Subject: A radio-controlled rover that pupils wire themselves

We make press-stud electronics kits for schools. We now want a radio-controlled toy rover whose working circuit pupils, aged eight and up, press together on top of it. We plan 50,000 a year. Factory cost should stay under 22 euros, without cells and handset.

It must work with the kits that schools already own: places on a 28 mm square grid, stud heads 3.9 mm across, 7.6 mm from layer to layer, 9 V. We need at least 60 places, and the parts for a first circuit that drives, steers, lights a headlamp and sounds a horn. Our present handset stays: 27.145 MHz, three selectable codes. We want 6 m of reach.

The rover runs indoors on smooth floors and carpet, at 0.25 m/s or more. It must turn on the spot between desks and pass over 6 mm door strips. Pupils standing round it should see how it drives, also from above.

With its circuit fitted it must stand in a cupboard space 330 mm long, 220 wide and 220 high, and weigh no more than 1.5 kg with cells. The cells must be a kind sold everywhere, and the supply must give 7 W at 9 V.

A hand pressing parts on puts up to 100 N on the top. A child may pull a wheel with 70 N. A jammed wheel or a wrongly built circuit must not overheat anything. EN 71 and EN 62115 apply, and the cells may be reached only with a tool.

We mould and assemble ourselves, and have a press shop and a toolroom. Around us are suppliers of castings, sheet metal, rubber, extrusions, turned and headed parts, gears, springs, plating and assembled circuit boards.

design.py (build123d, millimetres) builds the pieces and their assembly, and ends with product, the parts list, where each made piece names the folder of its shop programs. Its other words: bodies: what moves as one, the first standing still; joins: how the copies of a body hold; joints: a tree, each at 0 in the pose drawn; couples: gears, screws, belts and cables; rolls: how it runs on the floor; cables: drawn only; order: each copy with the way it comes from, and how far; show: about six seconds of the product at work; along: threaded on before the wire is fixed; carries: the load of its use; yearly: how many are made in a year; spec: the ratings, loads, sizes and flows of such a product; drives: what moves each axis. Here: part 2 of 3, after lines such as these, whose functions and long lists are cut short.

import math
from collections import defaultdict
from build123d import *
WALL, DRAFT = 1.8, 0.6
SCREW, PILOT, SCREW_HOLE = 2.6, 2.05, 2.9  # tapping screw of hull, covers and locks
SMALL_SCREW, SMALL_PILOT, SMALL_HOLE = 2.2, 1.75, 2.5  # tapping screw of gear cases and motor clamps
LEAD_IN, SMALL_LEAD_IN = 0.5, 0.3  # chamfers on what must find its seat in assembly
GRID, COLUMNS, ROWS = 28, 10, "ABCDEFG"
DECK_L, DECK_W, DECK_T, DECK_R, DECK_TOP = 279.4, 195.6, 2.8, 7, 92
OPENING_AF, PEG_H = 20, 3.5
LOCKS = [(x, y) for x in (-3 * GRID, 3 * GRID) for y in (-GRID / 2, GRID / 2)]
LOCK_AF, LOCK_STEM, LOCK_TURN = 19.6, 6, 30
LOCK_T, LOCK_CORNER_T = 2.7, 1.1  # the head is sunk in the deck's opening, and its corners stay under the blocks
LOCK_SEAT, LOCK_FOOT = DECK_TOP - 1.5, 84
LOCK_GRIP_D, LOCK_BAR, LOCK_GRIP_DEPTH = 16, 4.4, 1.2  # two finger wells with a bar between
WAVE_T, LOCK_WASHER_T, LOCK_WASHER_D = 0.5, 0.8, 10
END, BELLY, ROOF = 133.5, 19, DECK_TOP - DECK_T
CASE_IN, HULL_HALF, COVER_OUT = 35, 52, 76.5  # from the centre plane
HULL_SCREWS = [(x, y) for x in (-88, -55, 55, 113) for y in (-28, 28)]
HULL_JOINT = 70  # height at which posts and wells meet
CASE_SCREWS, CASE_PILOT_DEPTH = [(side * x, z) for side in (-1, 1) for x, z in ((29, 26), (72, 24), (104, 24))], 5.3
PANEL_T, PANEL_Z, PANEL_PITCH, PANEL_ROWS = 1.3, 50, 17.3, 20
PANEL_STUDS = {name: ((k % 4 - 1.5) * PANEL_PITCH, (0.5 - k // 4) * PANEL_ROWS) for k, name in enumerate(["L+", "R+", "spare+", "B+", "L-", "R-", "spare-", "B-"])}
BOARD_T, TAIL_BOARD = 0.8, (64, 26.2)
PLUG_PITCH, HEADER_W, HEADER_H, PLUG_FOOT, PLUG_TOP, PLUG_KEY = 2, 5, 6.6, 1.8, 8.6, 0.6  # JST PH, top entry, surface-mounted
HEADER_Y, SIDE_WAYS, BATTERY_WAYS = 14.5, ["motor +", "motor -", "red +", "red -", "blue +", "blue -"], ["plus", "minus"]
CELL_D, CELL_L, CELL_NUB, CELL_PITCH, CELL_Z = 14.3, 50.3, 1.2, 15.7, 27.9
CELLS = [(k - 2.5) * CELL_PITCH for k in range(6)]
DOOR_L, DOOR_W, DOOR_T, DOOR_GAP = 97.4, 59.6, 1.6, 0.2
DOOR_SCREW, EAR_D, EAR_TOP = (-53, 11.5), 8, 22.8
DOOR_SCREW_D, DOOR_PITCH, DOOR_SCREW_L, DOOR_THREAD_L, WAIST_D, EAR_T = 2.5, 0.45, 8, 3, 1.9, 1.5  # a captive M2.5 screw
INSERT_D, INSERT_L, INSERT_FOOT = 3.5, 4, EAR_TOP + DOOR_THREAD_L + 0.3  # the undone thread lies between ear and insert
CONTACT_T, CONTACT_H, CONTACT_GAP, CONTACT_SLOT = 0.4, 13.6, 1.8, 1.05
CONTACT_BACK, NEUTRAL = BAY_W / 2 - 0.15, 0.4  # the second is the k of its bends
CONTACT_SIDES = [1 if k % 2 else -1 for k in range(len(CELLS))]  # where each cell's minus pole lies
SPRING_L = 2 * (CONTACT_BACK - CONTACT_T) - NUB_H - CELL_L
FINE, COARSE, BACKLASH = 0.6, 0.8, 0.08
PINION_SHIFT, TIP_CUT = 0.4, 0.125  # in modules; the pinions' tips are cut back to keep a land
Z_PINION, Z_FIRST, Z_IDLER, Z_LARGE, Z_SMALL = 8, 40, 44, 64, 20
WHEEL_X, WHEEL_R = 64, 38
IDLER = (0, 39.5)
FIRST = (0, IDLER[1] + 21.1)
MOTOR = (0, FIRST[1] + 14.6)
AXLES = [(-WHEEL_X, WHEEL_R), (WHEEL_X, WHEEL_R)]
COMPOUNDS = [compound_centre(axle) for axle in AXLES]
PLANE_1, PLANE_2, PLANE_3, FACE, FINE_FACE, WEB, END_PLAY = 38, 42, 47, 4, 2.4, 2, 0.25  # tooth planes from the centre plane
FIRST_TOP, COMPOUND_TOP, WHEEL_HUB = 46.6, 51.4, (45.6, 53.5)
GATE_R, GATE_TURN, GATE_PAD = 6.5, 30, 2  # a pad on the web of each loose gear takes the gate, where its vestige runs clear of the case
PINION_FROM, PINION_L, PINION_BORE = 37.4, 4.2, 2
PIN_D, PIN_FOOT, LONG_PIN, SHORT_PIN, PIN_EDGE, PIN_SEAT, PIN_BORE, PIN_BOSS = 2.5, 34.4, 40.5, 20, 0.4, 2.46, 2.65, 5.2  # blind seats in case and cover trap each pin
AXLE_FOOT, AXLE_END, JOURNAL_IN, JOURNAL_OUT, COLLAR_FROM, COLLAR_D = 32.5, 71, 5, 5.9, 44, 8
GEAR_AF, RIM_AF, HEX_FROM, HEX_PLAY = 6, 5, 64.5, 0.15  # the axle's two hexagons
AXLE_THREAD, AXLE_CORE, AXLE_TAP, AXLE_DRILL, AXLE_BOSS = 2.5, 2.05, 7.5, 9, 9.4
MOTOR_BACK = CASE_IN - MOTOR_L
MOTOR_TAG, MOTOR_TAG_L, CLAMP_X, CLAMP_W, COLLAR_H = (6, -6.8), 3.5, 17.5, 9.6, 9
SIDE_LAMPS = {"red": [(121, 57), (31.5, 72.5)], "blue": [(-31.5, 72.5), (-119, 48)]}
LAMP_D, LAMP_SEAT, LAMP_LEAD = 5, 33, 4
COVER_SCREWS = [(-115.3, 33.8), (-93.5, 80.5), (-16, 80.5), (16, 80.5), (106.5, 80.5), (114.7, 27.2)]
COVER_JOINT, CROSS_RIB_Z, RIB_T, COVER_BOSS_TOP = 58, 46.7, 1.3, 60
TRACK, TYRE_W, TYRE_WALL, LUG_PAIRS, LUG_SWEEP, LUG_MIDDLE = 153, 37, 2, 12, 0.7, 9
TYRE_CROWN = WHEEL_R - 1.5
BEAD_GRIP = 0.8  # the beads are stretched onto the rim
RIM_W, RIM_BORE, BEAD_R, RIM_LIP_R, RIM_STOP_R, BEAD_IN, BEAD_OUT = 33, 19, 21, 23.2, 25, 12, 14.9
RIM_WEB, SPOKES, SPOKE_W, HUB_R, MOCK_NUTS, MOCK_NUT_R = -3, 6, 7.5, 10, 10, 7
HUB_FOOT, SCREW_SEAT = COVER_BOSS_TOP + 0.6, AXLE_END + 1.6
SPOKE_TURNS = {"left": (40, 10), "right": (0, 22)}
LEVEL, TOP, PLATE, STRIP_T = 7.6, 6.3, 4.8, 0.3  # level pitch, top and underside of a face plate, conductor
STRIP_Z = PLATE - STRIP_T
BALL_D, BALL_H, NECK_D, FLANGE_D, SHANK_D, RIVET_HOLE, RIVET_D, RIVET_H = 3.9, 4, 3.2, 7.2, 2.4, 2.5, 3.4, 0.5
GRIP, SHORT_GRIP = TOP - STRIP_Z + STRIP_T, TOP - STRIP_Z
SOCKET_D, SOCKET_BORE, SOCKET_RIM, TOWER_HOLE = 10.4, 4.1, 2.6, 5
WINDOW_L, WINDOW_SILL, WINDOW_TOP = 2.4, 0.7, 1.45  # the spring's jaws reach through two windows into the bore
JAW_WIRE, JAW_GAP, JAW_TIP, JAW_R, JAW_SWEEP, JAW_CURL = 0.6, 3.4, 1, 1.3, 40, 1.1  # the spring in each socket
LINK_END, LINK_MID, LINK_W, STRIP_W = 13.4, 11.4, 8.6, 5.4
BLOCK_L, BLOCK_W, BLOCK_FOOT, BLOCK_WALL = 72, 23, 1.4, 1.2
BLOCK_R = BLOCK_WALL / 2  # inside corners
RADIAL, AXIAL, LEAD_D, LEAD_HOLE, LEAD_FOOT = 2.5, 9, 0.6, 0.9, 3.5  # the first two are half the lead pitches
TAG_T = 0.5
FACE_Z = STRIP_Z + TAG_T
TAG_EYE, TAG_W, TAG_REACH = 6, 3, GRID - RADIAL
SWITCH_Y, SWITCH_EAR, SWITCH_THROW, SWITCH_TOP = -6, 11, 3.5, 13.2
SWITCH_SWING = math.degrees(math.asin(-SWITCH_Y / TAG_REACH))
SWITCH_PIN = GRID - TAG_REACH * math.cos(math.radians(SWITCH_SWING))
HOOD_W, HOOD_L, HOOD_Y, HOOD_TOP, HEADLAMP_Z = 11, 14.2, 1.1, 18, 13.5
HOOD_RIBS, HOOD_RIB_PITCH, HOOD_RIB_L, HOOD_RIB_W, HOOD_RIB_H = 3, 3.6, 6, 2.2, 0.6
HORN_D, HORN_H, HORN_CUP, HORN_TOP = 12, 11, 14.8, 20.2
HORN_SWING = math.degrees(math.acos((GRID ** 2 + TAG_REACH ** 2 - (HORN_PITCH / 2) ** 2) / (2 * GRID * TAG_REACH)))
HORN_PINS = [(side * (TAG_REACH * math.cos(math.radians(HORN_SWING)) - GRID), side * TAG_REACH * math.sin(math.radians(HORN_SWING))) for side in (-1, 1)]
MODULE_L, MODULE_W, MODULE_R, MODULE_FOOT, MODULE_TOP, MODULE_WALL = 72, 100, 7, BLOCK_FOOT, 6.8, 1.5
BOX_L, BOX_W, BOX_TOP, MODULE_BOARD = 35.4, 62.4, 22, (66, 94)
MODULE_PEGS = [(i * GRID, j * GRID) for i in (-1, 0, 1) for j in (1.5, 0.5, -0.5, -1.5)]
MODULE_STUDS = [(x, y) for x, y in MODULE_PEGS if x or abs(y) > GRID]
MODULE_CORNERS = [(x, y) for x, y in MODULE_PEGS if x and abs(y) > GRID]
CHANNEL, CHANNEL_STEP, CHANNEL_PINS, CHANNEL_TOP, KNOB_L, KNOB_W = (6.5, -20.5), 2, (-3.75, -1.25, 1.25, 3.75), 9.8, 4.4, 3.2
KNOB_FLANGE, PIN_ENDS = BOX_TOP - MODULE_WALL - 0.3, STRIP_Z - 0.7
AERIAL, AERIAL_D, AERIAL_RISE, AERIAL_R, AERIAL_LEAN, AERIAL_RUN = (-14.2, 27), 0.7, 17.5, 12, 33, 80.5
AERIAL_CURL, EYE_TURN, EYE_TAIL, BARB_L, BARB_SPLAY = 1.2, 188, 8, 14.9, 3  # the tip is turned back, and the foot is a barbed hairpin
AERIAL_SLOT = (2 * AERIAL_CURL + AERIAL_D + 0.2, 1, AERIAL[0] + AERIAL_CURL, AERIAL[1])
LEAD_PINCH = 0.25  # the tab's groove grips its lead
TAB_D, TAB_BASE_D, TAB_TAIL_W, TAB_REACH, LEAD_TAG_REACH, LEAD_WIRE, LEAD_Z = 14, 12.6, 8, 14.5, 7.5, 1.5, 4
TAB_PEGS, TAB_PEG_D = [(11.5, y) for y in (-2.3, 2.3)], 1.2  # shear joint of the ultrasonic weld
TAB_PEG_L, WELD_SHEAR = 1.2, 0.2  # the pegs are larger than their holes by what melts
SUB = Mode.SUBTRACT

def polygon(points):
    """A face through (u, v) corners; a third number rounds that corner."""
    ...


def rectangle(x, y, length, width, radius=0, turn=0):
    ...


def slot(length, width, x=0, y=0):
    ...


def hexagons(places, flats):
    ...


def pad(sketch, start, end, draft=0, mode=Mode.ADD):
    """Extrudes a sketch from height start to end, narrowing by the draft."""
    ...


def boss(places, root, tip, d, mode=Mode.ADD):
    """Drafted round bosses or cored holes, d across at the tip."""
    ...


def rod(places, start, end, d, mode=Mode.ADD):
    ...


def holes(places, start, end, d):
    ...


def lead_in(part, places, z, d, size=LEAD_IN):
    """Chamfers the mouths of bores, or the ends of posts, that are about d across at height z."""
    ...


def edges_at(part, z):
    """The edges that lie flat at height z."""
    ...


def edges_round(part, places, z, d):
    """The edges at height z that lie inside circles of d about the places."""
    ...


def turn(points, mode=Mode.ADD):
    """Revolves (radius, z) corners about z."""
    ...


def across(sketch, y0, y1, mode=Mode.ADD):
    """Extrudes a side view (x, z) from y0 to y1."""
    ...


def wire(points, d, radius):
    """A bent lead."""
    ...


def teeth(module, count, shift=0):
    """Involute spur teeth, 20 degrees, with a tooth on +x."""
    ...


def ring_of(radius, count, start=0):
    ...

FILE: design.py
def spur_wheel(count, start, hub_d, windows):
    """A coarse wheel with a thin web and six round windows (pitch radius, diameter)."""
    rim = COARSE * (count / 2 - 1.25) - 2
    pad(teeth(COARSE, count), start, start + FACE)
    turn([(hub_d / 2, start), (rim, start), (rim - 0.3, start + FACE - WEB), (hub_d / 2 + 0.3, start + FACE - WEB)], SUB)
    holes(ring_of(windows[0], 6), start, start + FACE, windows[1])


def gate_pad(web, face):
    boss(ring_of(GATE_R, 1, GATE_TURN), web, face, GATE_PAD)


def make_first_gear():
    """Its fine teeth are narrow, so that their tips pass behind those of the compound gears with all play taken up"""
    with BuildPart() as part:
        pad(teeth(FINE, Z_FIRST), PLANE_1, PLANE_1 + FINE_FACE)
        turn([(3, PLANE_1), (9.5, PLANE_1), (9.3, PLANE_1 + FINE_FACE - WEB), (3.2, PLANE_1 + FINE_FACE - WEB)], SUB)
        gate_pad(PLANE_1 + FINE_FACE - WEB, PLANE_1)
        pad(teeth(COARSE, Z_PINION, PINION_SHIFT), PLANE_1 + FINE_FACE, FIRST_TOP)
        holes([(0, 0)], PLANE_1, FIRST_TOP, PIN_BORE)
        lead_in(part, [(0, 0)], PLANE_1, PIN_BORE, SMALL_LEAD_IN)
    return part.part


def make_idler():
    with BuildPart() as part:
        spur_wheel(Z_IDLER, PLANE_2, 6, (10.3, 6.4))
        gate_pad(PLANE_2 + FACE - WEB, PLANE_2)
        holes([(0, 0)], PLANE_2, PLANE_2 + FACE, PIN_BORE)
        lead_in(part, [(0, 0)], PLANE_2, PIN_BORE, SMALL_LEAD_IN)
    return part.part


def make_compound_gear():
    with BuildPart() as part:
        spur_wheel(Z_LARGE, PLANE_2, 6, (16, 10.4))
        gate_pad(PLANE_2 + FACE - WEB, PLANE_2)
        pad(teeth(COARSE, Z_SMALL), PLANE_2 + FACE, COMPOUND_TOP)
        turn([(3.1, PLANE_2 + 1), (5.1, PLANE_2 + 1), (4.9, COMPOUND_TOP - WEB), (3.35, COMPOUND_TOP - WEB), (3.3, PLANE_2 + FACE - WEB)], SUB)
        holes([(0, 0)], PLANE_2, COMPOUND_TOP, PIN_BORE)
        lead_in(part, [(0, 0)], PLANE_2, PIN_BORE, SMALL_LEAD_IN)
    return part.part


def make_wheel_gear():
    with BuildPart() as part:
        spur_wheel(Z_LARGE, PLANE_3, 10.4, (16, 10.4))
        boss([(0, 0)], PLANE_3, WHEEL_HUB[0], 10.2)
        boss([(0, 0)], PLANE_3 + FACE, WHEEL_HUB[1], 10.2)
        pad(hexagons([(0, 0)], GEAR_AF + HEX_PLAY), *WHEEL_HUB, mode=SUB)
        chamfer(part.edges().group_by(Axis.Z)[0].filter_by(GeomType.LINE), SMALL_LEAD_IN)
    return part.part


def pin(length):
    with BuildPart() as part:
        rod([(0, 0)], 0, length, PIN_D)
        chamfer(part.edges().filter_by(GeomType.CIRCLE), PIN_EDGE)
    return part.part


def make_long_pin():
    return pin(LONG_PIN)


def make_short_pin():
    return pin(SHORT_PIN)


AXLE_EDGE, SEAT_R = 0.4, 3.5
AXLE_PROFILE = [(0, AXLE_FOOT), (JOURNAL_IN / 2 - AXLE_EDGE, AXLE_FOOT), (JOURNAL_IN / 2, AXLE_FOOT + AXLE_EDGE), (JOURNAL_IN / 2, COLLAR_FROM), (COLLAR_D / 2, COLLAR_FROM), (COLLAR_D / 2, WHEEL_HUB[0]),
                (SEAT_R, WHEEL_HUB[0]), (SEAT_R, WHEEL_HUB[1] - 1.2), (JOURNAL_OUT / 2, WHEEL_HUB[1] - 0.2), (JOURNAL_OUT / 2, AXLE_END - 2 * AXLE_EDGE), (RIM_AF / 2 - AXLE_EDGE / 2, AXLE_END), (0, AXLE_END)]
AXLE_HEXAGONS = [(GEAR_AF, *WHEEL_HUB), (RIM_AF, HEX_FROM, AXLE_END)]


def make_axle():
    """The gear drives it by one hexagon and the rim sits on the other; collar and gear lie between case and cover, so that the wheel can't be pulled out"""
    with BuildPart() as part:
        turn(AXLE_PROFILE)
        for flats, start, end in AXLE_HEXAGONS:
            with BuildSketch(Plane.XY.offset(start)):
                Circle(COLLAR_D)
                RegularPolygon(flats / 2, 6, major_radius=False, mode=SUB)
            extrude(amount=end - start, mode=SUB)
        holes([(0, 0)], AXLE_END - AXLE_TAP, AXLE_END, AXLE_THREAD)
        holes([(0, 0)], AXLE_END - AXLE_DRILL, AXLE_END, AXLE_CORE)
    return part.part


def make_rim():
    """z is 0 in the middle of the tyre."""
    half, web, mid = RIM_W / 2, RIM_WEB, TRACK / 2
    seat = [(BEAD_R, BEAD_IN - 1.5), (RIM_STOP_R, BEAD_IN - 1.3), (RIM_STOP_R, BEAD_IN - 0.2), (BEAD_R, BEAD_IN), (BEAD_R, BEAD_OUT), (RIM_LIP_R, BEAD_OUT + 0.2), (RIM_LIP_R, half, 0.7), (RIM_BORE + 1.6, half, 0.4), (RIM_BORE + 1.5, half - 1), (RIM_BORE, half - 1.2)]
    with BuildPart() as part:
        # dished web with six windows
        turn([(0, web), (HUB_R + 1, web), (15, web + 0.9), (RIM_BORE + 0.5, web + 3.6), (RIM_BORE + 0.5, web + 1.6), (15, web - 1), (HUB_R + 1, web - WALL), (0, web - WALL)])
        with BuildSketch() as windows:
            Circle(RIM_BORE + 3)
            Circle(HUB_R + 1.7, mode=SUB)
            with PolarLocations(0, SPOKES // 2, angular_range=180):
                Rectangle(3 * RIM_BORE, SPOKE_W, mode=SUB)
            fillet(windows.vertices().filter_by(lambda v: math.hypot(v.X, v.Y) < HUB_R + 3), 1.2)
        pad(windows.sketch, web - 3, web + 5, mode=SUB)
        # barrel with two bead seats
        turn([*seat, (RIM_BORE - 0.2, web + 2.2), *[(p[0], -p[1], *p[2:]) for p in seat[::-1]]])
        # a tall rib on each spoke, a short one between
        for k in range(SPOKES):
            tall = [(HUB_R + 2, web - 0.5), (RIM_BORE + 0.5, web + 2), (RIM_BORE + 0.5, half - 3), (RIM_BORE - 0.6, half - 4), (17, web + 8), (15, web + 3.2), (HUB_R + 2, web + 0.4)]
            short = [(RIM_BORE - 2.2, web + 1), (RIM_BORE + 0.5, web + 2.6), (RIM_BORE + 0.5, web + 12), (RIM_BORE - 0.8, web + 10)]
            for profile, angle in ((tall, 0), (short, 0.5)):
                with BuildPart(mode=Mode.PRIVATE) as rib:
                    across(polygon(profile), -1, 1)
                    pad(rectangle(RIM_BORE, 0, RIM_BORE, 1.6), web - 1, half, 0.8, Mode.INTERSECT)
                add(rib.part.rotate(Axis.Z, (k + angle) * 360 / SPOKES))
        # hub with mock nuts, and the hexagonal seat of the axle
        turn([(0, web), (HUB_R, web), (HUB_R - 0.3, web + 0.8), (HUB_R - 1.2, web + 0.8), (HUB_R - 1.4, web + 0.3), (5.2, web + 0.3), (5, web + 2, 0.4), (0, web + 2)])
        boss(ring_of(MOCK_NUT_R, MOCK_NUTS), web, web + 1.2, 1.5)
        boss([(0, 0)], web - WALL, HUB_FOOT - mid, AXLE_BOSS)
        pad(hexagons([(0, 0)], RIM_AF + HEX_PLAY), HUB_FOOT - mid, AXLE_END - mid, mode=SUB)
        boss([(0, 0)], HUB_FOOT - mid, HEX_FROM + 0.3 - mid, JOURNAL_OUT + 0.15, SUB)
        lead_in(part, [(0, 0)], HUB_FOOT - mid, JOURNAL_OUT + 0.15)
        holes([(0, 0)], AXLE_END - mid, half, AXLE_THREAD + 0.3)
        holes([(0, 0)], SCREW_SEAT - mid, half, 6)
    return part.part


def both_sides(points):
    return [*points, *[(p[0], -p[1], *p[2:]) for p in points[::-1]]]


def barrel(side, crown, radius):
    """A tyre's section: a side wall of (radius, z) corners, its mirror image, and an arc over the crown."""
    with BuildSketch() as sketch:
        with BuildLine():
            Polyline(*[(r, -z) for r, z in side[::-1]], *side)
            ThreePointArc(side[-1], (crown, 0), (side[-1][0], -side[-1][1]))
        make_face()
        for (r, z), size in zip(side[::-1], radius):
            fillet([sketch.vertices().sort_by_distance((r, way * z, 0))[0] for way in (-1, 1)], size)
    return Plane.XZ * sketch.sketch


def lug_outline(start, width):
    """A curved tread lug, from its inner end to the shoulder, as (along the tread, z)."""
    flank = lambda side: [((z - LUG_MIDDLE) * LUG_SWEEP + bow + side * w / 2, z) for z, w, bow in ((start, width, 0), ((start + TYRE_W / 2) / 2, width + 1, 0), (TYRE_W / 2, 6, -2.6))]
    with BuildSketch() as sketch:
        with BuildLine():
            for side in (-1, 1):
                ThreePointArc(*flank(side))
            for end in (0, -1):
                Line(flank(-1)[end], flank(1)[end])
        make_face()
        mirror(about=Plane.XZ)
    return sketch.sketch


def tyre_hollow():
    half, crown = TYRE_W / 2, TYRE_CROWN
    return barrel([(BEAD_R - BEAD_GRIP - 1, BEAD_IN), (RIM_STOP_R + 0.2, BEAD_IN), (RIM_STOP_R + 1, half - 3.2), (28.5, half - 0.3 - TYRE_WALL), (crown - 1.6 - TYRE_WALL, half - 1.6 - TYRE_WALL)], crown - TYRE_WALL, (2, 6, 1))


def make_tyre():
    half, crown = TYRE_W / 2, TYRE_CROWN
    outside = barrel([(BEAD_R - BEAD_GRIP, BEAD_OUT), (RIM_LIP_R + 0.2, BEAD_OUT), (RIM_LIP_R + 0.5, half - 1.6), (28.5, half - 0.2), (crown - 1.8, half - 2)], crown, (3.5, 10, 0.8))
    tread = barrel([(crown - 6, half - 1.9), (WHEEL_R - 1.3, half - 1.9)], WHEEL_R - 0.2, ())
    lugs = []
    # long lugs meet in a V at the centre rib, short ones lie between them
    for start, width, step in ((0, 3.2, 0), (7.5, 2, 0.5)):
        with BuildPart() as lug:
            extrude(Plane.YZ.offset(crown - 8) * lug_outline(start, width), amount=12, dir=(1, 0, 0))
            revolve(tread, Axis.Z, mode=Mode.INTERSECT)
        lugs += [lug.part.rotate(Axis.Z, (k + step + 0.4) * 360 / LUG_PAIRS) for k in range(LUG_PAIRS)]
    with BuildPart() as part:
        revolve(outside, Axis.Z)
        turn(both_sides([(crown - 0.5, 1.1), (WHEEL_R, 1.1)]))
        add(lugs)
        revolve(tyre_hollow(), Axis.Z, mode=SUB)
    return part.part


# ================================================================ deck
def peg(name):
    """The (x, y) of a grid place such as C4."""
    return (int(name[1:]) - (COLUMNS + 1) / 2) * GRID, (len(ROWS) // 2 - ROWS.index(name[0])) * GRID


def make_deck():
    with BuildPart() as one_peg:
        turn([(0, 0), (BALL_D / 2, 0), (BALL_D / 2, PEG_H - 1), (BALL_D / 2 - 0.4, PEG_H), (0, PEG_H)])
    with BuildPart() as part:
        pad(rectangle(0, 0, DECK_L, DECK_W, DECK_R), -DECK_T, 0)
        fillet(part.edges().filter_by(Plane.XY), 0.6)
        with BuildSketch():
            with GridLocations(GRID, GRID, COLUMNS - 1, len(ROWS) - 1):
                RegularPolygon(OPENING_AF / 2, 6, major_radius=False)
        extrude(amount=-DECK_T, mode=SUB)
        with GridLocations(GRID, GRID, COLUMNS, len(ROWS)):
            add(one_peg.part)
    return part.part


def make_deck_lock():
    stem, corners = LOCK_FOOT - WAVE_T - LOCK_SEAT, LOCK_T - LOCK_CORNER_T
    with BuildPart() as part:
        pad(hexagons([(0, 0)], LOCK_AF - 0.2), corners, LOCK_T)
        rod([(0, 0)], 0, corners, LOCK_AF - 0.4)
        lead_in(part, [(0, 0)], 0, LOCK_AF - 0.4, SMALL_LEAD_IN)
        with BuildSketch() as wells:
            Circle(LOCK_GRIP_D / 2)
            Rectangle(LOCK_GRIP_D + 1, LOCK_BAR, mode=SUB)
            fillet(wells.vertices().filter_by(lambda v: abs(abs(v.Y) - LOCK_BAR / 2) < 0.01), 1)
        pad(wells.sketch, LOCK_T - LOCK_GRIP_DEPTH, LOCK_T, mode=SUB)
        boss([(0, 0)], 0, stem, LOCK_STEM - 0.15)
        holes([(0, 0)], stem, 0.9, PILOT)
        for d in (LOCK_STEM - 0.15, PILOT):
            lead_in(part, [(0, 0)], stem, d, SMALL_LEAD_IN)
    return part.part


def washer(bore, thickness):
    with BuildPart() as part:
        rod([(0, 0)], 0, thickness, LOCK_WASHER_D)
        holes([(0, 0)], 0, thickness, bore)
    return part.part


def make_wave_washer():
    return washer(LOCK_STEM + 0.3, WAVE_T)


def make_lock_washer():
    return washer(SCREW + 0.2, LOCK_WASHER_T)


# ================================================================ press studs, links and blocks
STUD_SHOULDER = LEVEL - TOP
NECK_TOP, RAMP_TOP = STUD_SHOULDER + 0.5, STUD_SHOULDER + 1.3  # a seated spring lies on the ramp between them, under the ball
STUD_HEAD = [(0, BALL_H), (BALL_D / 2, BALL_H, 1.2), (BALL_D / 2, RAMP_TOP), (NECK_D / 2, NECK_TOP), (NECK_D / 2, STUD_SHOULDER), (FLANGE_D / 2 - 0.5, STUD_SHOULDER, 0.5), (FLANGE_D / 2, 0.4), (FLANGE_D / 2, 0), (SHANK_D / 2, 0)]
RIVET_TAIL = RIVET_H * (RIVET_D / SHANK_D) ** 2


def stud(grip, riveted=True):
    """z is 0 under the flange."""
    tail = [(SHANK_D / 2, -grip), (RIVET_D / 2, -grip), (RIVET_D / 2, -grip - RIVET_H)] if riveted else [(SHANK_D / 2, -grip - RIVET_TAIL)]
    with BuildPart() as part:
        turn([*STUD_HEAD, *tail, (0, tail[-1][1])])
    return part.part


def make_stud():
    return stud(GRIP)


def make_short_stud():
    return stud(SHORT_GRIP)


SOCKET_UNDER = [(0, STRIP_Z - STRIP_T), (SOCKET_BORE / 2, STRIP_Z - STRIP_T, 0.2), (SOCKET_BORE / 2, 0, 0.7), (SOCKET_D / 2, 0, 0.7), (SOCKET_D / 2, SOCKET_RIM)]
SOCKET_OVER = [(SOCKET_D / 2 - STRIP_T, SOCKET_RIM), (SOCKET_D / 2 - STRIP_T, STRIP_T, 0.4), (SOCKET_BORE / 2 + STRIP_T, STRIP_T, 0.4), (SOCKET_BORE / 2 + STRIP_T, STRIP_Z, 0.5), (0, STRIP_Z)]
JAW_CENTRE = Vector(0, (JAW_GAP + JAW_WIRE) / 2 + JAW_R, WINDOW_SILL + JAW_WIRE / 2)
JAW_HEADING = Vector(1, 0, 0).rotate(Axis.Z, -JAW_SWEEP)
JAW_START = JAW_CENTRE + JAW_HEADING.rotate(Axis.Z, -90) * JAW_R - JAW_HEADING * JAW_TIP
CURL_CENTRE = JAW_CENTRE + Vector(0, JAW_CURL - JAW_R, 0).rotate(Axis.Z, JAW_SWEEP)
JAW_OPENING = math.degrees(math.atan2(CURL_CENTRE.Y, CURL_CENTRE.X))
JAW_END = [(JAW_R, 2 * JAW_SWEEP), (JAW_CURL, 90 + JAW_OPENING - JAW_SWEEP)]
JAW_BENDS = [*JAW_END, (math.hypot(CURL_CENTRE.X, CURL_CENTRE.Y) + JAW_CURL, 360 - 2 * JAW_OPENING), *JAW_END[::-1]]


def socket(section):
    with BuildPart() as part:
        turn(section)
        holes([(0, 0)], 0, LEVEL, RIVET_HOLE)
        pad(rectangle(0, 0, WINDOW_L, SOCKET_BORE + 2), WINDOW_SILL, WINDOW_TOP, mode=SUB)
    return part.part


def make_socket():
    """A drawn cup whose bore guides a stud's ball or a peg. The spring snaps into its windows from the side, and the skirt is then turned up round it"""
    return socket(SOCKET_UNDER + SOCKET_OVER)


def make_socket_spring():
    """A bow whose ends curl in as jaws, as bent; 21 N/mm. A stud's ramp spreads each jaw by 0.15 and wedges it down on its window's sill, which draws the socket
    onto the stud's shoulder with 2.7 N. The jaws press a peg with 5.2 N each, and let a ball go at 7 N"""
    with BuildPart() as part:
        with BuildLine() as path:
            wire_end = PolarLine((JAW_START.X, JAW_START.Y), JAW_TIP, -JAW_SWEEP)
            for radius, angle in JAW_BENDS:
                wire_end = JernArc(wire_end @ 1, wire_end % 1, radius, angle)
            PolarLine(wire_end @ 1, JAW_TIP, direction=wire_end % 1)
        with BuildSketch(Plane(JAW_START, z_dir=JAW_HEADING)):
            Circle(JAW_WIRE / 2)
        sweep(path=path.wire().moved(Pos(0, 0, JAW_START.Z)))
    return part.part


def link_studs(count):
    return [((k - (count - 1) / 2) * GRID, 0) for k in range(count)]


def link_outline(count, end, mid, width):
    with BuildSketch() as sketch:
        for k, place in enumerate(link_studs(count)):
            with Locations(place):
                Circle((end if k in (0, count - 1) else mid) / 2)
        if count > 1:
            Rectangle((count - 1) * GRID, width)
            fillet(sketch.vertices().filter_by(lambda v: abs(abs(v.Y) - width / 2) < 0.01), 1.5)
    return sketch.sketch


def link(count):
    with BuildPart() as part:
        pad(link_outline(count, LINK_END, LINK_MID, LINK_W), SOCKET_RIM, TOP, 1)
        fillet(part.edges().group_by(Axis.Z)[-1], 0.6)
        pad(link_outline(count, SOCKET_D - 0.8, LINK_MID - 3, STRIP_W + 0.5), SOCKET_RIM, PLATE if count > 1 else STRIP_Z, mode=SUB)
        holes(link_studs(count), 0, TOP, RIVET_HOLE)
    return part.part


def strip(count):
    with BuildPart() as part:
        pad(slot((count - 1) * GRID + STRIP_W, STRIP_W), STRIP_Z, PLATE)
        holes(link_studs(count), 0, TOP, RIVET_HOLE)
    return part.part


def make_link_1():
    return link(1)


def make_link_2():
    return link(2)


def make_link_3():
    return link(3)


def make_link_4():
    return link(4)


def make_link_5():
    return link(5)


def make_link_6():
    return link(6)


def make_link_7():
    return link(7)


def make_strip_2():
    return strip(2)


def make_strip_3():
    return strip(3)


def make_strip_4():
    return strip(4)


def make_strip_5():
    return strip(5)


def make_strip_6():
    return strip(6)


def make_strip_7():
    return strip(7)


BLOCK_STUDS = [(-GRID, 0), (GRID, 0)]
FACE_L, FACE_W = BLOCK_L - 2 * BLOCK_WALL, BLOCK_W - 2 * BLOCK_WALL


def make_tray():
    floor = BLOCK_FOOT + BLOCK_WALL
    with BuildPart() as part:
        pad(slot(BLOCK_L, BLOCK_W), TOP, BLOCK_FOOT, 1)
        fillet(part.edges().group_by(Axis.Z)[0], 0.6)
        pad(slot(FACE_L + 0.25, FACE_W + 0.25), TOP, FACE_Z, 1, SUB)
        # ledge, socket seats and room for a peg
        pad(slot(FACE_L - 1, FACE_W - 1), FACE_Z, floor, 1, SUB)
        fillet(edges_at(part, floor), BLOCK_R)
        rod(BLOCK_STUDS, floor, SOCKET_RIM + BLOCK_WALL, SOCKET_D + 2.4)
        holes(BLOCK_STUDS, BLOCK_FOOT, SOCKET_RIM, SOCKET_D + 0.3)
        holes([*BLOCK_STUDS, (0, 0)], BLOCK_FOOT, PLATE, TOWER_HOLE)
    return part.part


def face_plate(leads):
    pad(slot(FACE_L, FACE_W), FACE_Z, TOP)
    holes(BLOCK_STUDS, FACE_Z, TOP, RIVET_HOLE)
    if leads:
        holes(leads, FACE_Z, TOP, LEAD_HOLE + 0.2)


def pair(x, y=0):
    return [(-x, y), (x, y)]


def make_resistor_face():
    with BuildPart() as part:
        face_plate(pair(AXIAL))
    return part.part


def make_capacitor_face():
    with BuildPart() as part:
        face_plate(pair(RADIAL))
    return part.part


def make_switch_face():
    with BuildPart() as part:
        face_plate(pair(SWITCH_PIN, SWITCH_Y))
        rod(pair(SWITCH_EAR, SWITCH_Y), TOP, TOP + 1, 1.9)
    return part.part


def make_horn_face():
    with BuildPart() as part:
        face_plate(HORN_PINS)
        boss([(0, 0)], TOP, HORN_TOP, HORN_CUP)
        boss([(0, 0)], HORN_TOP, TOP, HORN_D + 0.2, SUB)
    return part.part

def make_lamp_face():
    with BuildPart() as part:
        face_plate([])
        pad(rectangle(0, HOOD_Y, HOOD_W, HOOD_L, 0.8), TOP, HOOD_TOP, 1)
        fillet(part.edges().group_by(Axis.Z)[-1], 0.5)
        fillet(edges_round(part, [(0, HOOD_Y)], TOP, math.hypot(HOOD_W, HOOD_L)), BLOCK_R)  # root of the hood
        for k in range(HOOD_RIBS):
            pad(rectangle((k - (HOOD_RIBS - 1) / 2) * HOOD_RIB_PITCH, HOOD_Y + (HOOD_L - HOOD_RIB_L) / 2 - 0.8, HOOD_RIB_W, HOOD_RIB_L), HOOD_TOP, HOOD_TOP + HOOD_RIB_H, 10)
        pad(rectangle(0, HOOD_Y, HOOD_W - 2.2, HOOD_L - 2.2, BLOCK_R + 0.3), FACE_Z, HOOD_TOP - BLOCK_WALL, DRAFT, SUB)
        fillet(edges_at(part, HOOD_TOP - BLOCK_WALL), BLOCK_R)
        with BuildSketch(Plane.XZ):
            with Locations((0, HEADLAMP_Z)):
                Circle(LAMP_D / 2 + 0.05)
        extrude(amount=HOOD_L, mode=SUB)
    return part.part


def tag_outline(reach):
    """An eye round the rivet and a tail along +x."""
    r, w, end = TAG_EYE / 2, TAG_W / 2, reach + TAG_W / 2
    return [(-r, -r, r - 0.5), (r, -r, 1), (r, -w, 0.3), (end, -w, 1), (end, w, 1), (r, w, 0.3), (r, r, 1), (-r, r, r - 0.5)]


TAG_HOLES, LEAD_TAG_HOLES = [(GRID - AXIAL, 0), (TAG_REACH, 0)], [(LEAD_TAG_REACH, 0)]


def solder_tag(lead_holes, thickness):
    with BuildPart() as part:
        pad(polygon(tag_outline(lead_holes[-1][0])), STRIP_Z, STRIP_Z + thickness)
        holes([(0, 0)], 0, TOP, RIVET_HOLE)
        holes(lead_holes, 0, TOP, LEAD_HOLE)
    return part.part


def make_block_tag():
    return solder_tag(TAG_HOLES, TAG_T)


def make_lead_tag():
    return solder_tag(LEAD_TAG_HOLES, STRIP_T)


def tab_outline(d):
    with BuildSketch() as sketch:
        Circle(d / 2)
        add(slot(TAB_REACH, TAB_TAIL_W, TAB_REACH / 2))
        fillet(sketch.vertices().filter_by(lambda v: abs(abs(v.Y) - TAB_TAIL_W / 2) < 0.01 and v.X < d / 2), 1.5)
    return sketch.sketch


def make_tab_cap():
    with BuildPart() as part:
        pad(tab_outline(TAB_D), PLATE, TOP)
        fillet(part.edges().group_by(Axis.Z)[-1], 0.3)
        holes([(0, 0)], PLATE, TOP, RIVET_HOLE)
        rod(TAB_PEGS, PLATE - TAB_PEG_L, PLATE, TAB_PEG_D + WELD_SHEAR)
        lead_in(part, TAB_PEGS, PLATE - TAB_PEG_L, TAB_PEG_D + WELD_SHEAR, SMALL_LEAD_IN)
    return part.part


def make_tab_base():
    groove = LEAD_Z - LEAD_WIRE / 2
    with BuildPart() as part:
        pad(tab_outline(TAB_BASE_D), groove - 1, PLATE)
        # seats of socket, tag and wire
        holes([(0, 0)], 0, SOCKET_RIM, SOCKET_D + 0.3)
        holes([(0, 0)], 0, PLATE, TOWER_HOLE)
        pad(rectangle(0, 0, TAG_EYE + 0.4, TAG_EYE + 0.4, 1), STRIP_Z - 0.05, PLATE, mode=SUB)
        pad(rectangle(LEAD_TAG_REACH - 2, 0, 7.2, TAG_W + 0.4), STRIP_Z - 0.05, PLATE, mode=SUB)
        pad(rectangle(LEAD_TAG_REACH + 0.7, 0, 3.6, TAG_W + 0.4), groove, PLATE, mode=SUB)
        pad(rectangle(TAB_REACH - 2, 0, 6, LEAD_WIRE - LEAD_PINCH), groove, PLATE, mode=SUB)
        holes(TAB_PEGS, groove, PLATE, TAB_PEG_D)
    return part.part


# ================================================================ receiver and motor driver
def module_body(inset):
    """The cover as a solid, or with an inset the room inside it."""
    flange, corner = MODULE_TOP - inset, MODULE_WALL / 2
    with BuildPart() as part:
        pad(rectangle(0, 0, MODULE_L - 2 * inset, MODULE_W - 2 * inset, MODULE_R - inset), MODULE_FOOT, flange, 1)
        fillet(part.edges().group_by(Axis.Z)[-1], corner if inset else 0.8)
        pad(rectangle(0, 0, BOX_L - 2 * inset, BOX_W - 2 * inset, 1.4 if inset else 2.4), flange, BOX_TOP - inset, 1)
        fillet(part.edges().group_by(Axis.Z)[-1], corner if inset else 1.2)
        fillet(edges_at(part, flange).filter_by(lambda e: abs((e @ 0.5).X) < GRID and abs((e @ 0.5).Y) < 1.5 * GRID), corner + inset)  # root of the box
    return part.part


def make_driver_cover():
    with BuildPart() as part:
        add(module_body(0))
        add(module_body(MODULE_WALL), mode=SUB)
        holes(MODULE_STUDS, TOP, MODULE_TOP, FLANGE_D + 0.4)
        holes(MODULE_STUDS, PLATE, TOP, RIVET_HOLE)
    return part.part


def make_receiver_cover():
    with BuildPart() as part:
        add(make_driver_cover())
        pad(rectangle(*CHANNEL, KNOB_L + 2 * CHANNEL_STEP + 0.8, KNOB_W + 0.8), BOX_TOP - 2, BOX_TOP, mode=SUB)
        pad(slot(*AERIAL_SLOT), BOX_TOP - 2, BOX_TOP, mode=SUB)
    return part.part


def make_module_bottom():
    length, width = MODULE_L - 2 * MODULE_WALL - 0.6, MODULE_W - 2 * MODULE_WALL - 0.6
    with BuildPart() as part:
        pad(rectangle(0, 0, length, width, MODULE_R - MODULE_WALL - 0.3), SOCKET_RIM, STRIP_Z)
        pad(rectangle(0, 0, length - 4.4, width - 4.4, 3), SOCKET_RIM + 1, STRIP_Z, mode=SUB)
        holes(MODULE_PEGS, 0, STRIP_Z, TOWER_HOLE)
    return part.part


def make_driver_board():
    with BuildPart() as part:
        pad(rectangle(0, 0, *MODULE_BOARD, 4), 0, BOARD_T)
        holes(MODULE_STUDS, 0, BOARD_T, RIVET_HOLE)
    return part.part


def make_receiver_board():
    with BuildPart() as part:
        add(make_driver_board())
        pad(slot(*AERIAL_SLOT), 0, BOARD_T, mode=SUB)
        holes([(CHANNEL[0] + x, CHANNEL[1]) for x in CHANNEL_PINS], 0, BOARD_T, LEAD_HOLE)
    return part.part


def make_channel_knob():
    with BuildPart() as part:
        pad(rectangle(0, 0, KNOB_L + 4 * CHANNEL_STEP, KNOB_W + 2, 0.5), KNOB_FLANGE - 1.3, KNOB_FLANGE)
        pad(rectangle(0, 0, KNOB_L, KNOB_W + 1), KNOB_FLANGE - 1, CHANNEL_TOP + 0.5, DRAFT)
        pad(rectangle(0, 0, KNOB_L, KNOB_W), KNOB_FLANGE, BOX_TOP + 1.6, DRAFT)
        for x in (-1.5, 0, 1.5):
            pad(rectangle(x, 0, 1, KNOB_W - 0.4), BOX_TOP + 1.6, BOX_TOP + 2, 30)
        pad(rectangle(0, 0, 1.95, 1.95), CHANNEL_TOP, CHANNEL_TOP + 4.5, mode=SUB)
        boss([(0, 0)], CHANNEL_TOP, KNOB_FLANGE - 0.1, 1.6, SUB)
    return part.part


SPLAY = Vector(math.sin(math.radians(BARB_SPLAY)), 0, math.cos(math.radians(BARB_SPLAY)))
AERIAL_START = Vector(AERIAL_CURL * (1 + SPLAY.Z), 0, AERIAL_CURL * (1 - SPLAY.X) + AERIAL_D / 2) + SPLAY * BARB_L
AERIAL_BENDS = [(AERIAL_CURL, 180 - BARB_SPLAY, AERIAL_RISE), (AERIAL_R, AERIAL_LEAN, AERIAL_RUN), (AERIAL_CURL, EYE_TURN, EYE_TAIL)]  # radius, angle, and the straight after it


def make_aerial():
    """The hairpin stands in slots of cover and board, which take the twist; its free leg springs out under the cover, which takes the pull."""
    with BuildPart() as part:
        with BuildLine() as path:
            wire_end = PolarLine((AERIAL_START.X, AERIAL_START.Z), BARB_L, 270 - BARB_SPLAY)
            for radius, angle, straight in AERIAL_BENDS:
                wire_end = JernArc(wire_end @ 1, wire_end % 1, radius, -angle)
                wire_end = PolarLine(wire_end @ 1, straight, direction=wire_end % 1)
        with BuildSketch(Plane(AERIAL_START, z_dir=-SPLAY)):
            Circle(AERIAL_D / 2)
        sweep(path=Plane.XZ * path.wire())
    return part.part


# ================================================================ bought parts
def solder(leads):
    rod(leads, LEAD_FOOT, FACE_Z, LEAD_HOLE)


def make_resistor():
    z = TOP + 1.8
    with BuildPart() as part:
        revolve(Plane.XY.offset(z) * polygon([(-4.8, 0), (4.8, 0), (4.8, 1.8, 1), (2.4, 1.8, 0.8), (1.8, 1.5), (-1.8, 1.5), (-2.4, 1.8, 0.8), (-4.8, 1.8, 1)]), Axis((0, 0, z), (1, 0, 0)))
        add(wire([(-AXIAL, 0, LEAD_FOOT), (-AXIAL, 0, z), (AXIAL, 0, z), (AXIAL, 0, LEAD_FOOT)], LEAD_D, 1.2))
        solder(pair(AXIAL))
    return part.part


def make_electrolytic():
    with BuildPart() as part:
        turn([(0, TOP), (5, TOP, 0.6), (5, TOP + 1.6), (4.6, TOP + 2.2), (5, TOP + 2.8), (5, TOP + 20, 0.6), (3.9, TOP + 20), (3.9, TOP + 19.8), (0, TOP + 19.8)])
        rod(pair(RADIAL), LEAD_FOOT, TOP, LEAD_D)
        solder(pair(RADIAL))
    return part.part


def make_film_capacitor():
    with BuildPart() as part:
        pad(rectangle(0, 0, 7.5, 3.8, 1.7), TOP, TOP + 11)
        fillet(part.edges().group_by(Axis.Z)[-1], 1.4)
        rod(pair(RADIAL), LEAD_FOOT, TOP, LEAD_D)
        solder(pair(RADIAL))
    return part.part


def make_sounder():
    with BuildPart() as part:
        turn([(0, TOP), (HORN_D / 2, TOP), (HORN_D / 2, TOP + HORN_H, 0.5), (1, TOP + HORN_H), (1, TOP + HORN_H - 1), (0, TOP + HORN_H - 1)])
        rod(HORN_PINS, LEAD_FOOT, TOP, LEAD_D)
        solder(HORN_PINS)
    return part.part


LAMP_PROFILE = [(0, 0), (2.9, 0), (2.9, 1), (LAMP_D / 2, 1), (LAMP_D / 2, 8.6, 2.4), (0, 8.6)]


def make_side_lamp():
    with BuildPart() as part:
        turn(LAMP_PROFILE)
        pad(rectangle(0, -LAMP_D / 2 - 0.55, LAMP_D, 1), 0, 1, mode=SUB)
        for y in (-1.27, 1.27):
            pad(rectangle(0, y, 0.5, 0.5), 0, -LAMP_LEAD)
    return part.part


def make_headlamp():
    back = -1.4
    with BuildPart() as part:
        revolve(Plane((0, back, HEADLAMP_Z), (1, 0, 0), (0, 0, -1)) * polygon(LAMP_PROFILE), Axis((0, 0, HEADLAMP_Z), (0, 1, 0)))
        add(wire([(-1.27, back - 0.5, HEADLAMP_Z), (-1.27, 0, HEADLAMP_Z), (-RADIAL, 0, TOP + 1), (-RADIAL, 0, LEAD_FOOT)], LEAD_D, 0.6))
        add(wire([(1.27, back - 0.5, HEADLAMP_Z), (RADIAL, 0, HEADLAMP_Z), (RADIAL, 0, LEAD_FOOT)], LEAD_D, 0.6))
        rod([(RADIAL, 0)], FACE_Z + 0.6, FACE_Z + 7.1, 2.5)  # the resistor in this leg
        solder(pair(RADIAL))
    return part.part


def make_power_switch():
    with BuildPart() as part:
        pad(rectangle(0, SWITCH_Y, 13, 6.5, 0.4), TOP, SWITCH_TOP)
        pad(slot(2 * SWITCH_EAR + 5, 5, 0, SWITCH_Y), TOP, TOP + 0.5)
        holes(pair(SWITCH_EAR, SWITCH_Y), TOP, TOP + 0.5, 2)
        pad(rectangle(0, SWITCH_Y, 3 + SWITCH_THROW, 3.2), SWITCH_TOP - 2, SWITCH_TOP, mode=SUB)
        rod(pair(SWITCH_PIN, SWITCH_Y), LEAD_FOOT, TOP, LEAD_D)
        solder(pair(SWITCH_PIN, SWITCH_Y))
    return part.part


def make_power_slider():
    with BuildPart() as part:
        pad(rectangle(-SWITCH_THROW / 2, SWITCH_Y, 3, 3), SWITCH_TOP - 2, SWITCH_TOP + 5)
    return part.part


def make_channel_switch():
    with BuildPart() as part:
        pad(rectangle(0, 0, 11, 4.5), STRIP_Z + BOARD_T, CHANNEL_TOP)
        pad(rectangle(0, 0, 2 + 2 * CHANNEL_STEP, 2.2), CHANNEL_TOP - 1.5, CHANNEL_TOP, mode=SUB)
        rod([(x, 0) for x in CHANNEL_PINS], PIN_ENDS, STRIP_Z + BOARD_T, LEAD_D)
    return part.part


def make_channel_slider():
    with BuildPart() as part:
        pad(rectangle(0, 0, 2, 2), CHANNEL_TOP - 1.5, CHANNEL_TOP + 4.5)
    return part.part


def screw(d, length, head, height, point):
    """A cross-recessed pan head screw; z is 0 under the head."""
    tip = [(0, -length), (0.1 * d, -length), (d / 2, 0.8 * d - length)] if point else [(0, -length), (d / 2 - 0.3, -length), (d / 2, 0.3 - length)]
    with BuildPart() as part:
        turn([*tip, (d / 2, 0), (head / 2, 0), (head / 2, height / 2), (head / 3, height, 0.8), (0, height)])
        for angle in (0, 90):
            pad(rectangle(0, 0, 0.55 * head, 0.13 * head, turn=angle), height / 2, height, mode=SUB)
    return part.part


def make_wheel_screw():
    return screw(AXLE_THREAD, 8, 5, 2.1, False)


def make_screw():
    return screw(SCREW, 8, 4.9, 2.15, True)


def make_small_screw():
    return screw(SMALL_SCREW, 6.5, 4.2, 1.8, True)


def make_door_screw():
    """Only the tip is threaded; the waist slides in the door's ear"""
    waist = DOOR_THREAD_L - DOOR_SCREW_L
    with BuildPart() as part:
        add(screw(DOOR_SCREW_D, DOOR_SCREW_L, 5, 2.1, False))
        turn([(WAIST_D / 2, 0), (WAIST_D / 2, waist), (DOOR_SCREW_D, waist), (DOOR_SCREW_D, 0)], SUB)
    return part.part


def make_door_insert():
    with BuildPart() as part:
        rod([(0, 0)], -INSERT_L, 0, INSERT_D)
        holes([(0, 0)], -INSERT_L, 0, DOOR_SCREW_D)
    return part.part


def plug_section(ways):
    """A JST PH housing with its key."""
    with BuildSketch() as sketch:
        Rectangle((len(ways) + 1) * PLUG_PITCH - 0.2, HEADER_W - 2 * PLUG_KEY)
        with Locations((0, PLUG_KEY / 2)):
            Rectangle((len(ways) - 0.5) * PLUG_PITCH, HEADER_W - PLUG_KEY)
    return sketch.sketch


def header(ways):
    with BuildPart() as part:
        pad(rectangle(0, 0, (len(ways) + 2) * PLUG_PITCH, HEADER_W), 0, HEADER_H)
        pad(plug_section(ways), PLUG_FOOT, HEADER_H, mode=SUB)
    return part.part


def plug(ways):
    with BuildPart() as part:
        pad(plug_section(ways), PLUG_FOOT, PLUG_TOP)
        pad(rectangle(0, 0, (len(ways) + 1.5) * PLUG_PITCH, HEADER_W - 0.5), PLUG_TOP - 1, PLUG_TOP)
    return part.part


def make_side_header():
    return header(SIDE_WAYS)


def make_side_plug():
    return plug(SIDE_WAYS)


def make_battery_header():
    return header(BATTERY_WAYS)


def make_battery_plug():
    return plug(BATTERY_WAYS)


# ================================================================ where every copy goes, how it is joined and in which order
places, joins, order, bodies, joints, couples, cables = defaultdict(list), [], [], {"frame": []}, [], [], []
FROM_ABOVE, FROM_BELOW = [0, 0, 1], [0, 0, -1]
SIDES = {"left": Plane.XZ.location, "right": Plane((0, 0, 0), (-1, 0, 0), (0, 1, 0)).location}
FLIP = Rot(180, 0, 0)


def copy(name, place=Location()):
    places[name].append(place)
    return f"{name}-{len(places[name])}"


def put(copies, way=None, travel=20, **more):
    return {"put": copies if isinstance(copies, list) else [copies], **({"from": way, "travel": travel} if way else {}), **more}


def group(name, steps, way, travel):
    return [{"group": name, "steps": steps}, put("@" + name, way, travel)]


def point(place, *xyz):
    return [round(v, 3) + 0 for v in (place * Pos(*xyz)).position]


def way(place, *xyz):
    return [round(v, 4) + 0 for v in (place * Pos(*xyz)).position - place.position]


def meshed(turned, centre, count, other, other_count):
    """The turn at which a gear at other meshes with one that stands turned at centre."""
    toward = math.degrees(math.atan2(other[1] - centre[1], other[0] - centre[0]))
    return toward + 180 - 180 / other_count + (toward - turned) * count / other_count


def hinge(name, copies, at, axis, **more):
    bodies[name] = copies
    joints.append({"name": name, "type": "hinge", "on": "frame", "moves": name, "at": at, "axis": axis, **more})


def rivet(place, holder, grip="Stud"):
    """A stud at that place, staked over the holder."""
    name = copy(grip, place * Pos(0, 0, TOP))
    joins.append([name, holder, "stake"])
    return name


# ---- lower hull and battery contacts: cell 1, at the front, has its plus pole on the right
lower_hull = copy("Lower hull")
insert = copy("Door insert", Pos(*DOOR_SCREW, INSERT_FOOT + INSERT_L))
joins.append([insert, lower_hull, "press"])  # set hot
order += [put(lower_hull), put(insert, FROM_ABOVE, 10)]
CONTACT_FACING = {-1: Rot(90, 180, 0), 1: Rot(90, 0, 0)}
contact_at = lambda x, side: Pos(x, side * CONTACT_BACK, CELL_Z) * CONTACT_FACING[side]
plus_contact = copy("Plus contact", contact_at(CELLS[0], 1))
joins.append([plus_contact, lower_hull, "stake"])
order.append(put(plus_contact, FROM_BELOW, 30))
cells = []
for k, (x, side) in enumerate(zip(CELLS, CONTACT_SIDES)):
    plate = copy("Right link contact" if side > 0 else "Left link contact", contact_at(x + CELL_PITCH / 2, side)) if k < 5 else copy("Minus contact", contact_at(x, side))
    spring = copy("Cell spring", contact_at(x, side) * Pos(0, 0, CONTACT_T))
    joins += [[spring, plate, "solder"], [plate, lower_hull, "stake"]]
    order += group(f"contact {k + 1}", [put(plate), put(spring, [0, -side, 0], 10)], FROM_BELOW, 30)
    cells.append(copy("Cell", contact_at(x, side) * Pos(0, 0, CONTACT_T + SPRING_L)))

# ---- gear cases with motors, lamps and pins, each wired to its plug and tried on the bench; gears, covers and wheels follow once the hull is shut
after_closing, drives, rolling = [], [], []
for side, frame in SIDES.items():
    out, inward, hand = way(frame, 0, 0, 1), way(frame, 0, 0, -1), 1 if side == "left" else -1
    at = lambda p, z=0, turned=0: frame * Pos(hand * p[0], p[1], z) * Rot(0, 0, turned)
    local = lambda p: (hand * p[0], p[1])
    spin = lambda name, copies, p: hinge(f"{side} {name}", copies, point(at(p), 0, 0, PLANE_2), [0, -1, 0])
    follow = lambda a, b, ratio, pair_: couples.append({"follows": f"{side} {a}", "drive": f"{side} {b}", "ratio": ratio, "between": pair_})

    case = copy(f"{side.title()} gear case", frame)
    motor, shaft, clamp = copy("Motor", at(MOTOR)), copy("Motor shaft", at(MOTOR)), copy("Motor clamp", at(MOTOR))
    first_turn = meshed(0, IDLER, Z_IDLER, FIRST, Z_PINION)
    pinion = copy("Pinion", at(MOTOR, PINION_FROM, meshed(first_turn, FIRST, Z_FIRST, MOTOR, Z_PINION)))
    lamps = [copy(f"{colour.title()} lamp", at(p, LAMP_SEAT - 1)) for colour, spots in SIDE_LAMPS.items() for p in spots]
    pins = [copy("Long pin", at(p, PIN_FOOT)) for p in (FIRST, IDLER)] + [copy("Short pin", at(p, PIN_FOOT)) for p in COMPOUNDS]
    joins += [[pinion, shaft, "press"]] + [[c, case, "press"] for c in pins] + [[c, case, "glue"] for c in lamps]
    order += group(f"{side} case", [
        put(case),
        *group(f"{side} motor", [put([motor, shaft]), put(pinion, out, 10)], inward, 40),
        put(clamp, inward, 10),
        put([copy("Small screw", at(MOTOR, MOTOR_BACK - WALL) * Pos(x, 0, 0) * FLIP) for x in (-CLAMP_X, CLAMP_X)], inward, 12),
        put(lamps, inward, 15),
        put(pins, out, 15)], out, 45)
    order.append(put([copy("Small screw", at(p, CASE_IN + WALL)) for p in CASE_SCREWS], out, 30))

    first, idler = copy("First gear", at(FIRST, 0, first_turn)), copy("Idler", at(IDLER))
    spin("motor", [shaft, pinion], MOTOR)
    spin("first gear", [first], FIRST)
    spin("idler", [idler], IDLER)
    after_closing += [put(first, out, 45), put(idler, out, 45)]
    wheels = []
    for end, axle_at, compound_at, spokes in zip(("front", "rear"), AXLES, COMPOUNDS, SPOKE_TURNS[side]):
        compound_turn = meshed(0, IDLER, Z_IDLER, local(compound_at), Z_LARGE)
        compound = copy("Compound gear", at(compound_at, 0, compound_turn))
        in_mesh, tooth = meshed(compound_turn, local(compound_at), Z_SMALL, local(axle_at), Z_LARGE), 360 / Z_LARGE
        turned = in_mesh + tooth * round((spokes - in_mesh) / tooth)
        gear, axle, rim = copy("Wheel gear", at(axle_at, 0, turned)), copy("Axle", at(axle_at, 0, turned)), copy("Rim", at(axle_at, TRACK / 2, turned))
        tyre = copy("Tyre", at(axle_at, TRACK / 2) * (Location() if side == "left" else Rot(0, 180, 0)))
        wheel_screw = copy("Wheel screw", at(axle_at, SCREW_SEAT, turned))
        joins.append([tyre, rim, "snap"])  # stretched over the rim's lips, and driven by the grip of its beads
        spin(f"{end} compound", [compound], compound_at)
        spin(f"{end} wheel", [gear, axle, rim, tyre, wheel_screw], axle_at)
        if end == "rear":
            follow("rear compound", "rear wheel", -Z_LARGE / Z_SMALL, [compound, gear])
            follow("idler", "rear compound", -Z_LARGE / Z_IDLER, [idler, compound])
        else:
            follow("front compound", "idler", -Z_IDLER / Z_LARGE, [compound, idler])
            follow("front wheel", "front compound", -Z_SMALL / Z_LARGE, [gear, compound])
        after_closing += [put(compound, out, 40), *group(f"{side} {end} axle", [put(axle), put(gear, out, 30)], out, 45)]
        wheels += [*group(f"{side} {end} wheel", [put(rim), put(tyre, out, 45)], out, 25), put(wheel_screw, out, 35)]
        rolling.append([f"{side} {end} wheel", tyre])
    follow("first gear", "idler", -Z_IDLER / Z_PINION, [first, idler])
    follow("motor", "first gear", -Z_FIRST / Z_PINION, [pinion, first])
    drives.append({"joint": f"{side} rear wheel", "by": [motor, shaft], "rated": 0.15, "peak": 0.54, "speed": 470})  # both wheels of the side; the peak is the stall at 0.9 A
    after_closing += [put(copy(f"{side.title()} cover", frame), out, 35), put([copy("Screw", at(p, COVER_JOINT + WALL)) for p in COVER_SCREWS], out, 30), *wheels]

# ---- rear panel, riveted to its board; the three plugs go in before the hull is shut
PANEL = Plane((END, 0, PANEL_Z), (0, 1, 0), (1, 0, 0)).location
panel, tail_board = copy("Rear panel", PANEL), copy("Tail board", PANEL * Pos(0, 0, -PANEL_T) * Rot(0, 180, 0))
panel_studs = {name: rivet(PANEL * Pos(*p, -TOP), tail_board) for name, p in PANEL_STUDS.items()}
HEADERS = {name: PANEL * Pos(y, 0, -PANEL_T - BOARD_T) * Rot(0, 180, 0) for name, y in (("left", -HEADER_Y), ("battery", 0), ("right", HEADER_Y))}
headers, plugs = ([copy(f"{'Battery' if name == 'battery' else 'Side'} {half}", place) for name, place in HEADERS.items()] for half in ("header", "plug"))
joins += [[c, tail_board, "solder"] for c in headers] + [[*mated, "press"] for mated in zip(plugs, headers)]
order += group("rear panel", [put(tail_board), put(headers, [-1, 0, 0], 10), put(panel, [1, 0, 0], 10), put(list(panel_studs.values()), [1, 0, 0], 10)], FROM_ABOVE, 40)
order.append(put(plugs, [-1, 0, 0], 8))

# ---- upper hull with the deck and its locks
upper_hull, deck = copy("Upper hull"), copy("Deck", Pos(0, 0, DECK_TOP))
steps = [put(upper_hull), put(deck, FROM_ABOVE, 10)]
for k, (x, y) in enumerate(LOCKS):
    lock = copy("Deck lock", Pos(x, y, LOCK_SEAT) * Rot(0, 0, LOCK_TURN))
    wave = copy("Wave washer", Pos(x, y, LOCK_FOOT - WAVE_T))
    flat = copy("Lock washer", Pos(x, y, LOCK_FOOT - WAVE_T - LOCK_WASHER_T))
    lock_screw = copy("Screw", Pos(x, y, LOCK_FOOT - WAVE_T - LOCK_WASHER_T) * FLIP)
    hinge(f"deck lock {k + 1}", [lock, wave, flat, lock_screw], [x, y, LOCK_SEAT], [0, 0, 1], holds_by=[wave, upper_hull])
    steps += [put(lock, FROM_ABOVE, 15), put(wave, FROM_BELOW), put(flat, FROM_BELOW), put(lock_screw, FROM_BELOW)]
order += group("top", steps, FROM_ABOVE, 50)
order.append(put([copy("Screw", Pos(*p, HULL_JOINT - WALL) * FLIP) for p in HULL_SCREWS], FROM_BELOW, 62))
order += after_closing

# ---- cells and door
door = copy("Battery door")
joins.append([door, lower_hull, "snap"])  # it comes off by its screw and latch to change the cells
order += [put(cells, FROM_BELOW, 25), put(door, [-1, 0, -0.25], 30, turn={"at": [DOOR_L / 2, 0, BELLY], "axis": [0, 1, 0], "angle": -12}),
          put(copy("Door screw", Pos(*DOOR_SCREW, EAR_TOP - EAR_T) * FLIP), FROM_BELOW, 15)]

# ---- the circuit, level by level: (kind, first grid place, last grid place)
CIRCUIT = [
    [("link", "A1", "A7"), ("switch", "A8", "A10"), ("link", "B7", "B9"), ("lamp", "C1", "E1"), ("link", "C2", "G2"), ("receiver", "C4", "F6"), ("driver", "C8", "F10"), ("link", "G5", "G10")],
    [("link", "A1", "C1"), ("470 uF", "A2", "C2"), ("horn", "A4", "C4"), ("link", "A5", "C5"), ("link", "A7", "B7"), ("link", "A8", "B8"), ("link", "B9", "C9"),
     *[("1 k", row + "6", row + "8") for row in "CDEF"], ("470 uF", "E2", "E4"), ("20 nF", "F2", "F4"), ("link", "F5", "G5"), ("link", "F9", "G9"), ("link", "E1", "E1"), ("link", "G2", "G2")],
    [("link", "E1", "E2"), ("link", "G2", "G5")]]
BLOCKS = {"switch": ("Switch face", "Power switch"), "lamp": ("Lamp face", "Headlamp"), "horn": ("Horn face", "Sounder"),
          "1 k": ("Resistor face", "Resistor 1k"), "470 uF": ("Capacitor face", "Electrolytic"), "20 nF": ("Capacitor face", "Film capacitor")}
highest = {}  # the top stud on each peg


def press_studs(frame, sockets, plain=(), conductor=None, under=None):
    """The steps that rivet a part's studs; the springs in its sockets grip what is already on their pegs."""
    spot = lambda p: tuple(round(v) for v in point(frame, *p, 0)[:2])
    up, down = way(frame, 0, 0, 1), way(frame, 0, 0, -1)
    cups, seats = [], []
    for p in sockets:
        cup, jaws, below = copy("Socket", frame * Pos(*p, 0)), copy("Socket spring", frame * Pos(*p, 0)), under or highest.get(spot(p), deck)
        joins.extend([[cup, jaws, "stake"], [jaws, below, "clamp" if below == deck else "snap"]])  # the skirt only traps the spring, which stays free to open
        cups.append(cup)
        seats += group(cup.lower(), [put(cup), put(jaws, way(frame, -1, 0, 0), 12)], down, 10)
    long = [rivet(frame * Pos(*p, 0), cup) for cup, p in zip(cups, sockets)]
    short = [rivet(frame * Pos(*p, 0), conductor, "Short stud") for p in plain]
    highest.update(zip(map(spot, [*sockets, *plain]), long + short))
    return ([put(short, up, 10)] if short else []) + seats + [put(long, up, 10)]


def fit_link(frame, count):
    steps, studs = [put(copy(f"Link {count}", frame))], link_studs(count)
    if count == 1:
        return steps + press_studs(frame, studs)
    conductor = copy(f"Strip {count}", frame)
    return steps + [put(conductor, FROM_BELOW, 10)] + press_studs(frame, [studs[0], studs[-1]], studs[1:-1], conductor)


def fit_block(frame, kind):
    face, part = (copy(name, frame) for name in BLOCKS[kind])
    first, last = {"switch": (-SWITCH_SWING, SWITCH_SWING), "horn": (HORN_SWING, HORN_SWING)}.get(kind, (0, 0))
    tags = [copy("Block tag", frame * Pos(-GRID, 0, 0) * Rot(0, 0, first)), copy("Block tag", frame * Pos(GRID, 0, 0) * Rot(0, 0, 180 + last))]
    joins.extend([part, tag, "solder"] for tag in tags)
    fitted = put(part, FROM_ABOVE, 20)
    if kind == "lamp":
        fitted = put(part, path=[way(frame, 0, 5.5, 0), [0, 0, -20]])
    if kind == "switch":
        slider = copy("Power slider", frame)
        bodies["power switch"] = [slider]
        joints.append({"name": "power switch", "type": "slide", "on": "frame", "moves": "power switch", "at": point(frame, 0, SWITCH_Y, SWITCH_TOP), "axis": [1, 0, 0], "range": [0, SWITCH_THROW], "holds_by": [slider, part]})
        fitted = put([part, slider], FROM_ABOVE, 20)
    tray = copy("Clear tray" if kind == "horn" else "Tray", frame)
    return [put(face), fitted, put(tags, FROM_BELOW, 10), put(tray, FROM_BELOW, 10)] + press_studs(frame, BLOCK_STUDS)


def fit_module(frame, kind):
    cover, board = copy(f"{kind.title()} cover", frame), copy(f"{kind.title()} board", frame * Pos(0, 0, STRIP_Z))
    plain, *corners = press_studs(frame, MODULE_CORNERS, [p for p in MODULE_STUDS if p not in MODULE_CORNERS], board)
    steps = [put(board), put(cover, FROM_ABOVE, 30), plain]
    if kind == "receiver":
        switch, slider, knob = (copy(name, frame * Pos(*CHANNEL, 0)) for name in ("Channel switch", "Channel slider", "Channel knob"))
        aerial = copy("Aerial", frame * Pos(*AERIAL, PIN_ENDS))
        joins.extend([[switch, board, "solder"], [knob, slider, "press"], [aerial, board, "solder"], [aerial, cover, "snap"]])  # the cover also traps the knob by its flange
        bodies["channel switch"] = [slider, knob]
        joints.append({"name": "channel switch", "type": "slide", "on": "frame", "moves": "channel switch", "at": point(frame, *CHANNEL, CHANNEL_TOP), "axis": [1, 0, 0], "range": [-CHANNEL_STEP, CHANNEL_STEP], "holds_by": [slider, switch]})
        steps[1:1] = [put([switch, slider], FROM_ABOVE, 10), put(knob, FROM_ABOVE, 10)]
        steps.append(put(aerial, FROM_ABOVE, 25))
    return steps + [put(copy("Module bottom", frame), FROM_BELOW, 10)] + corners
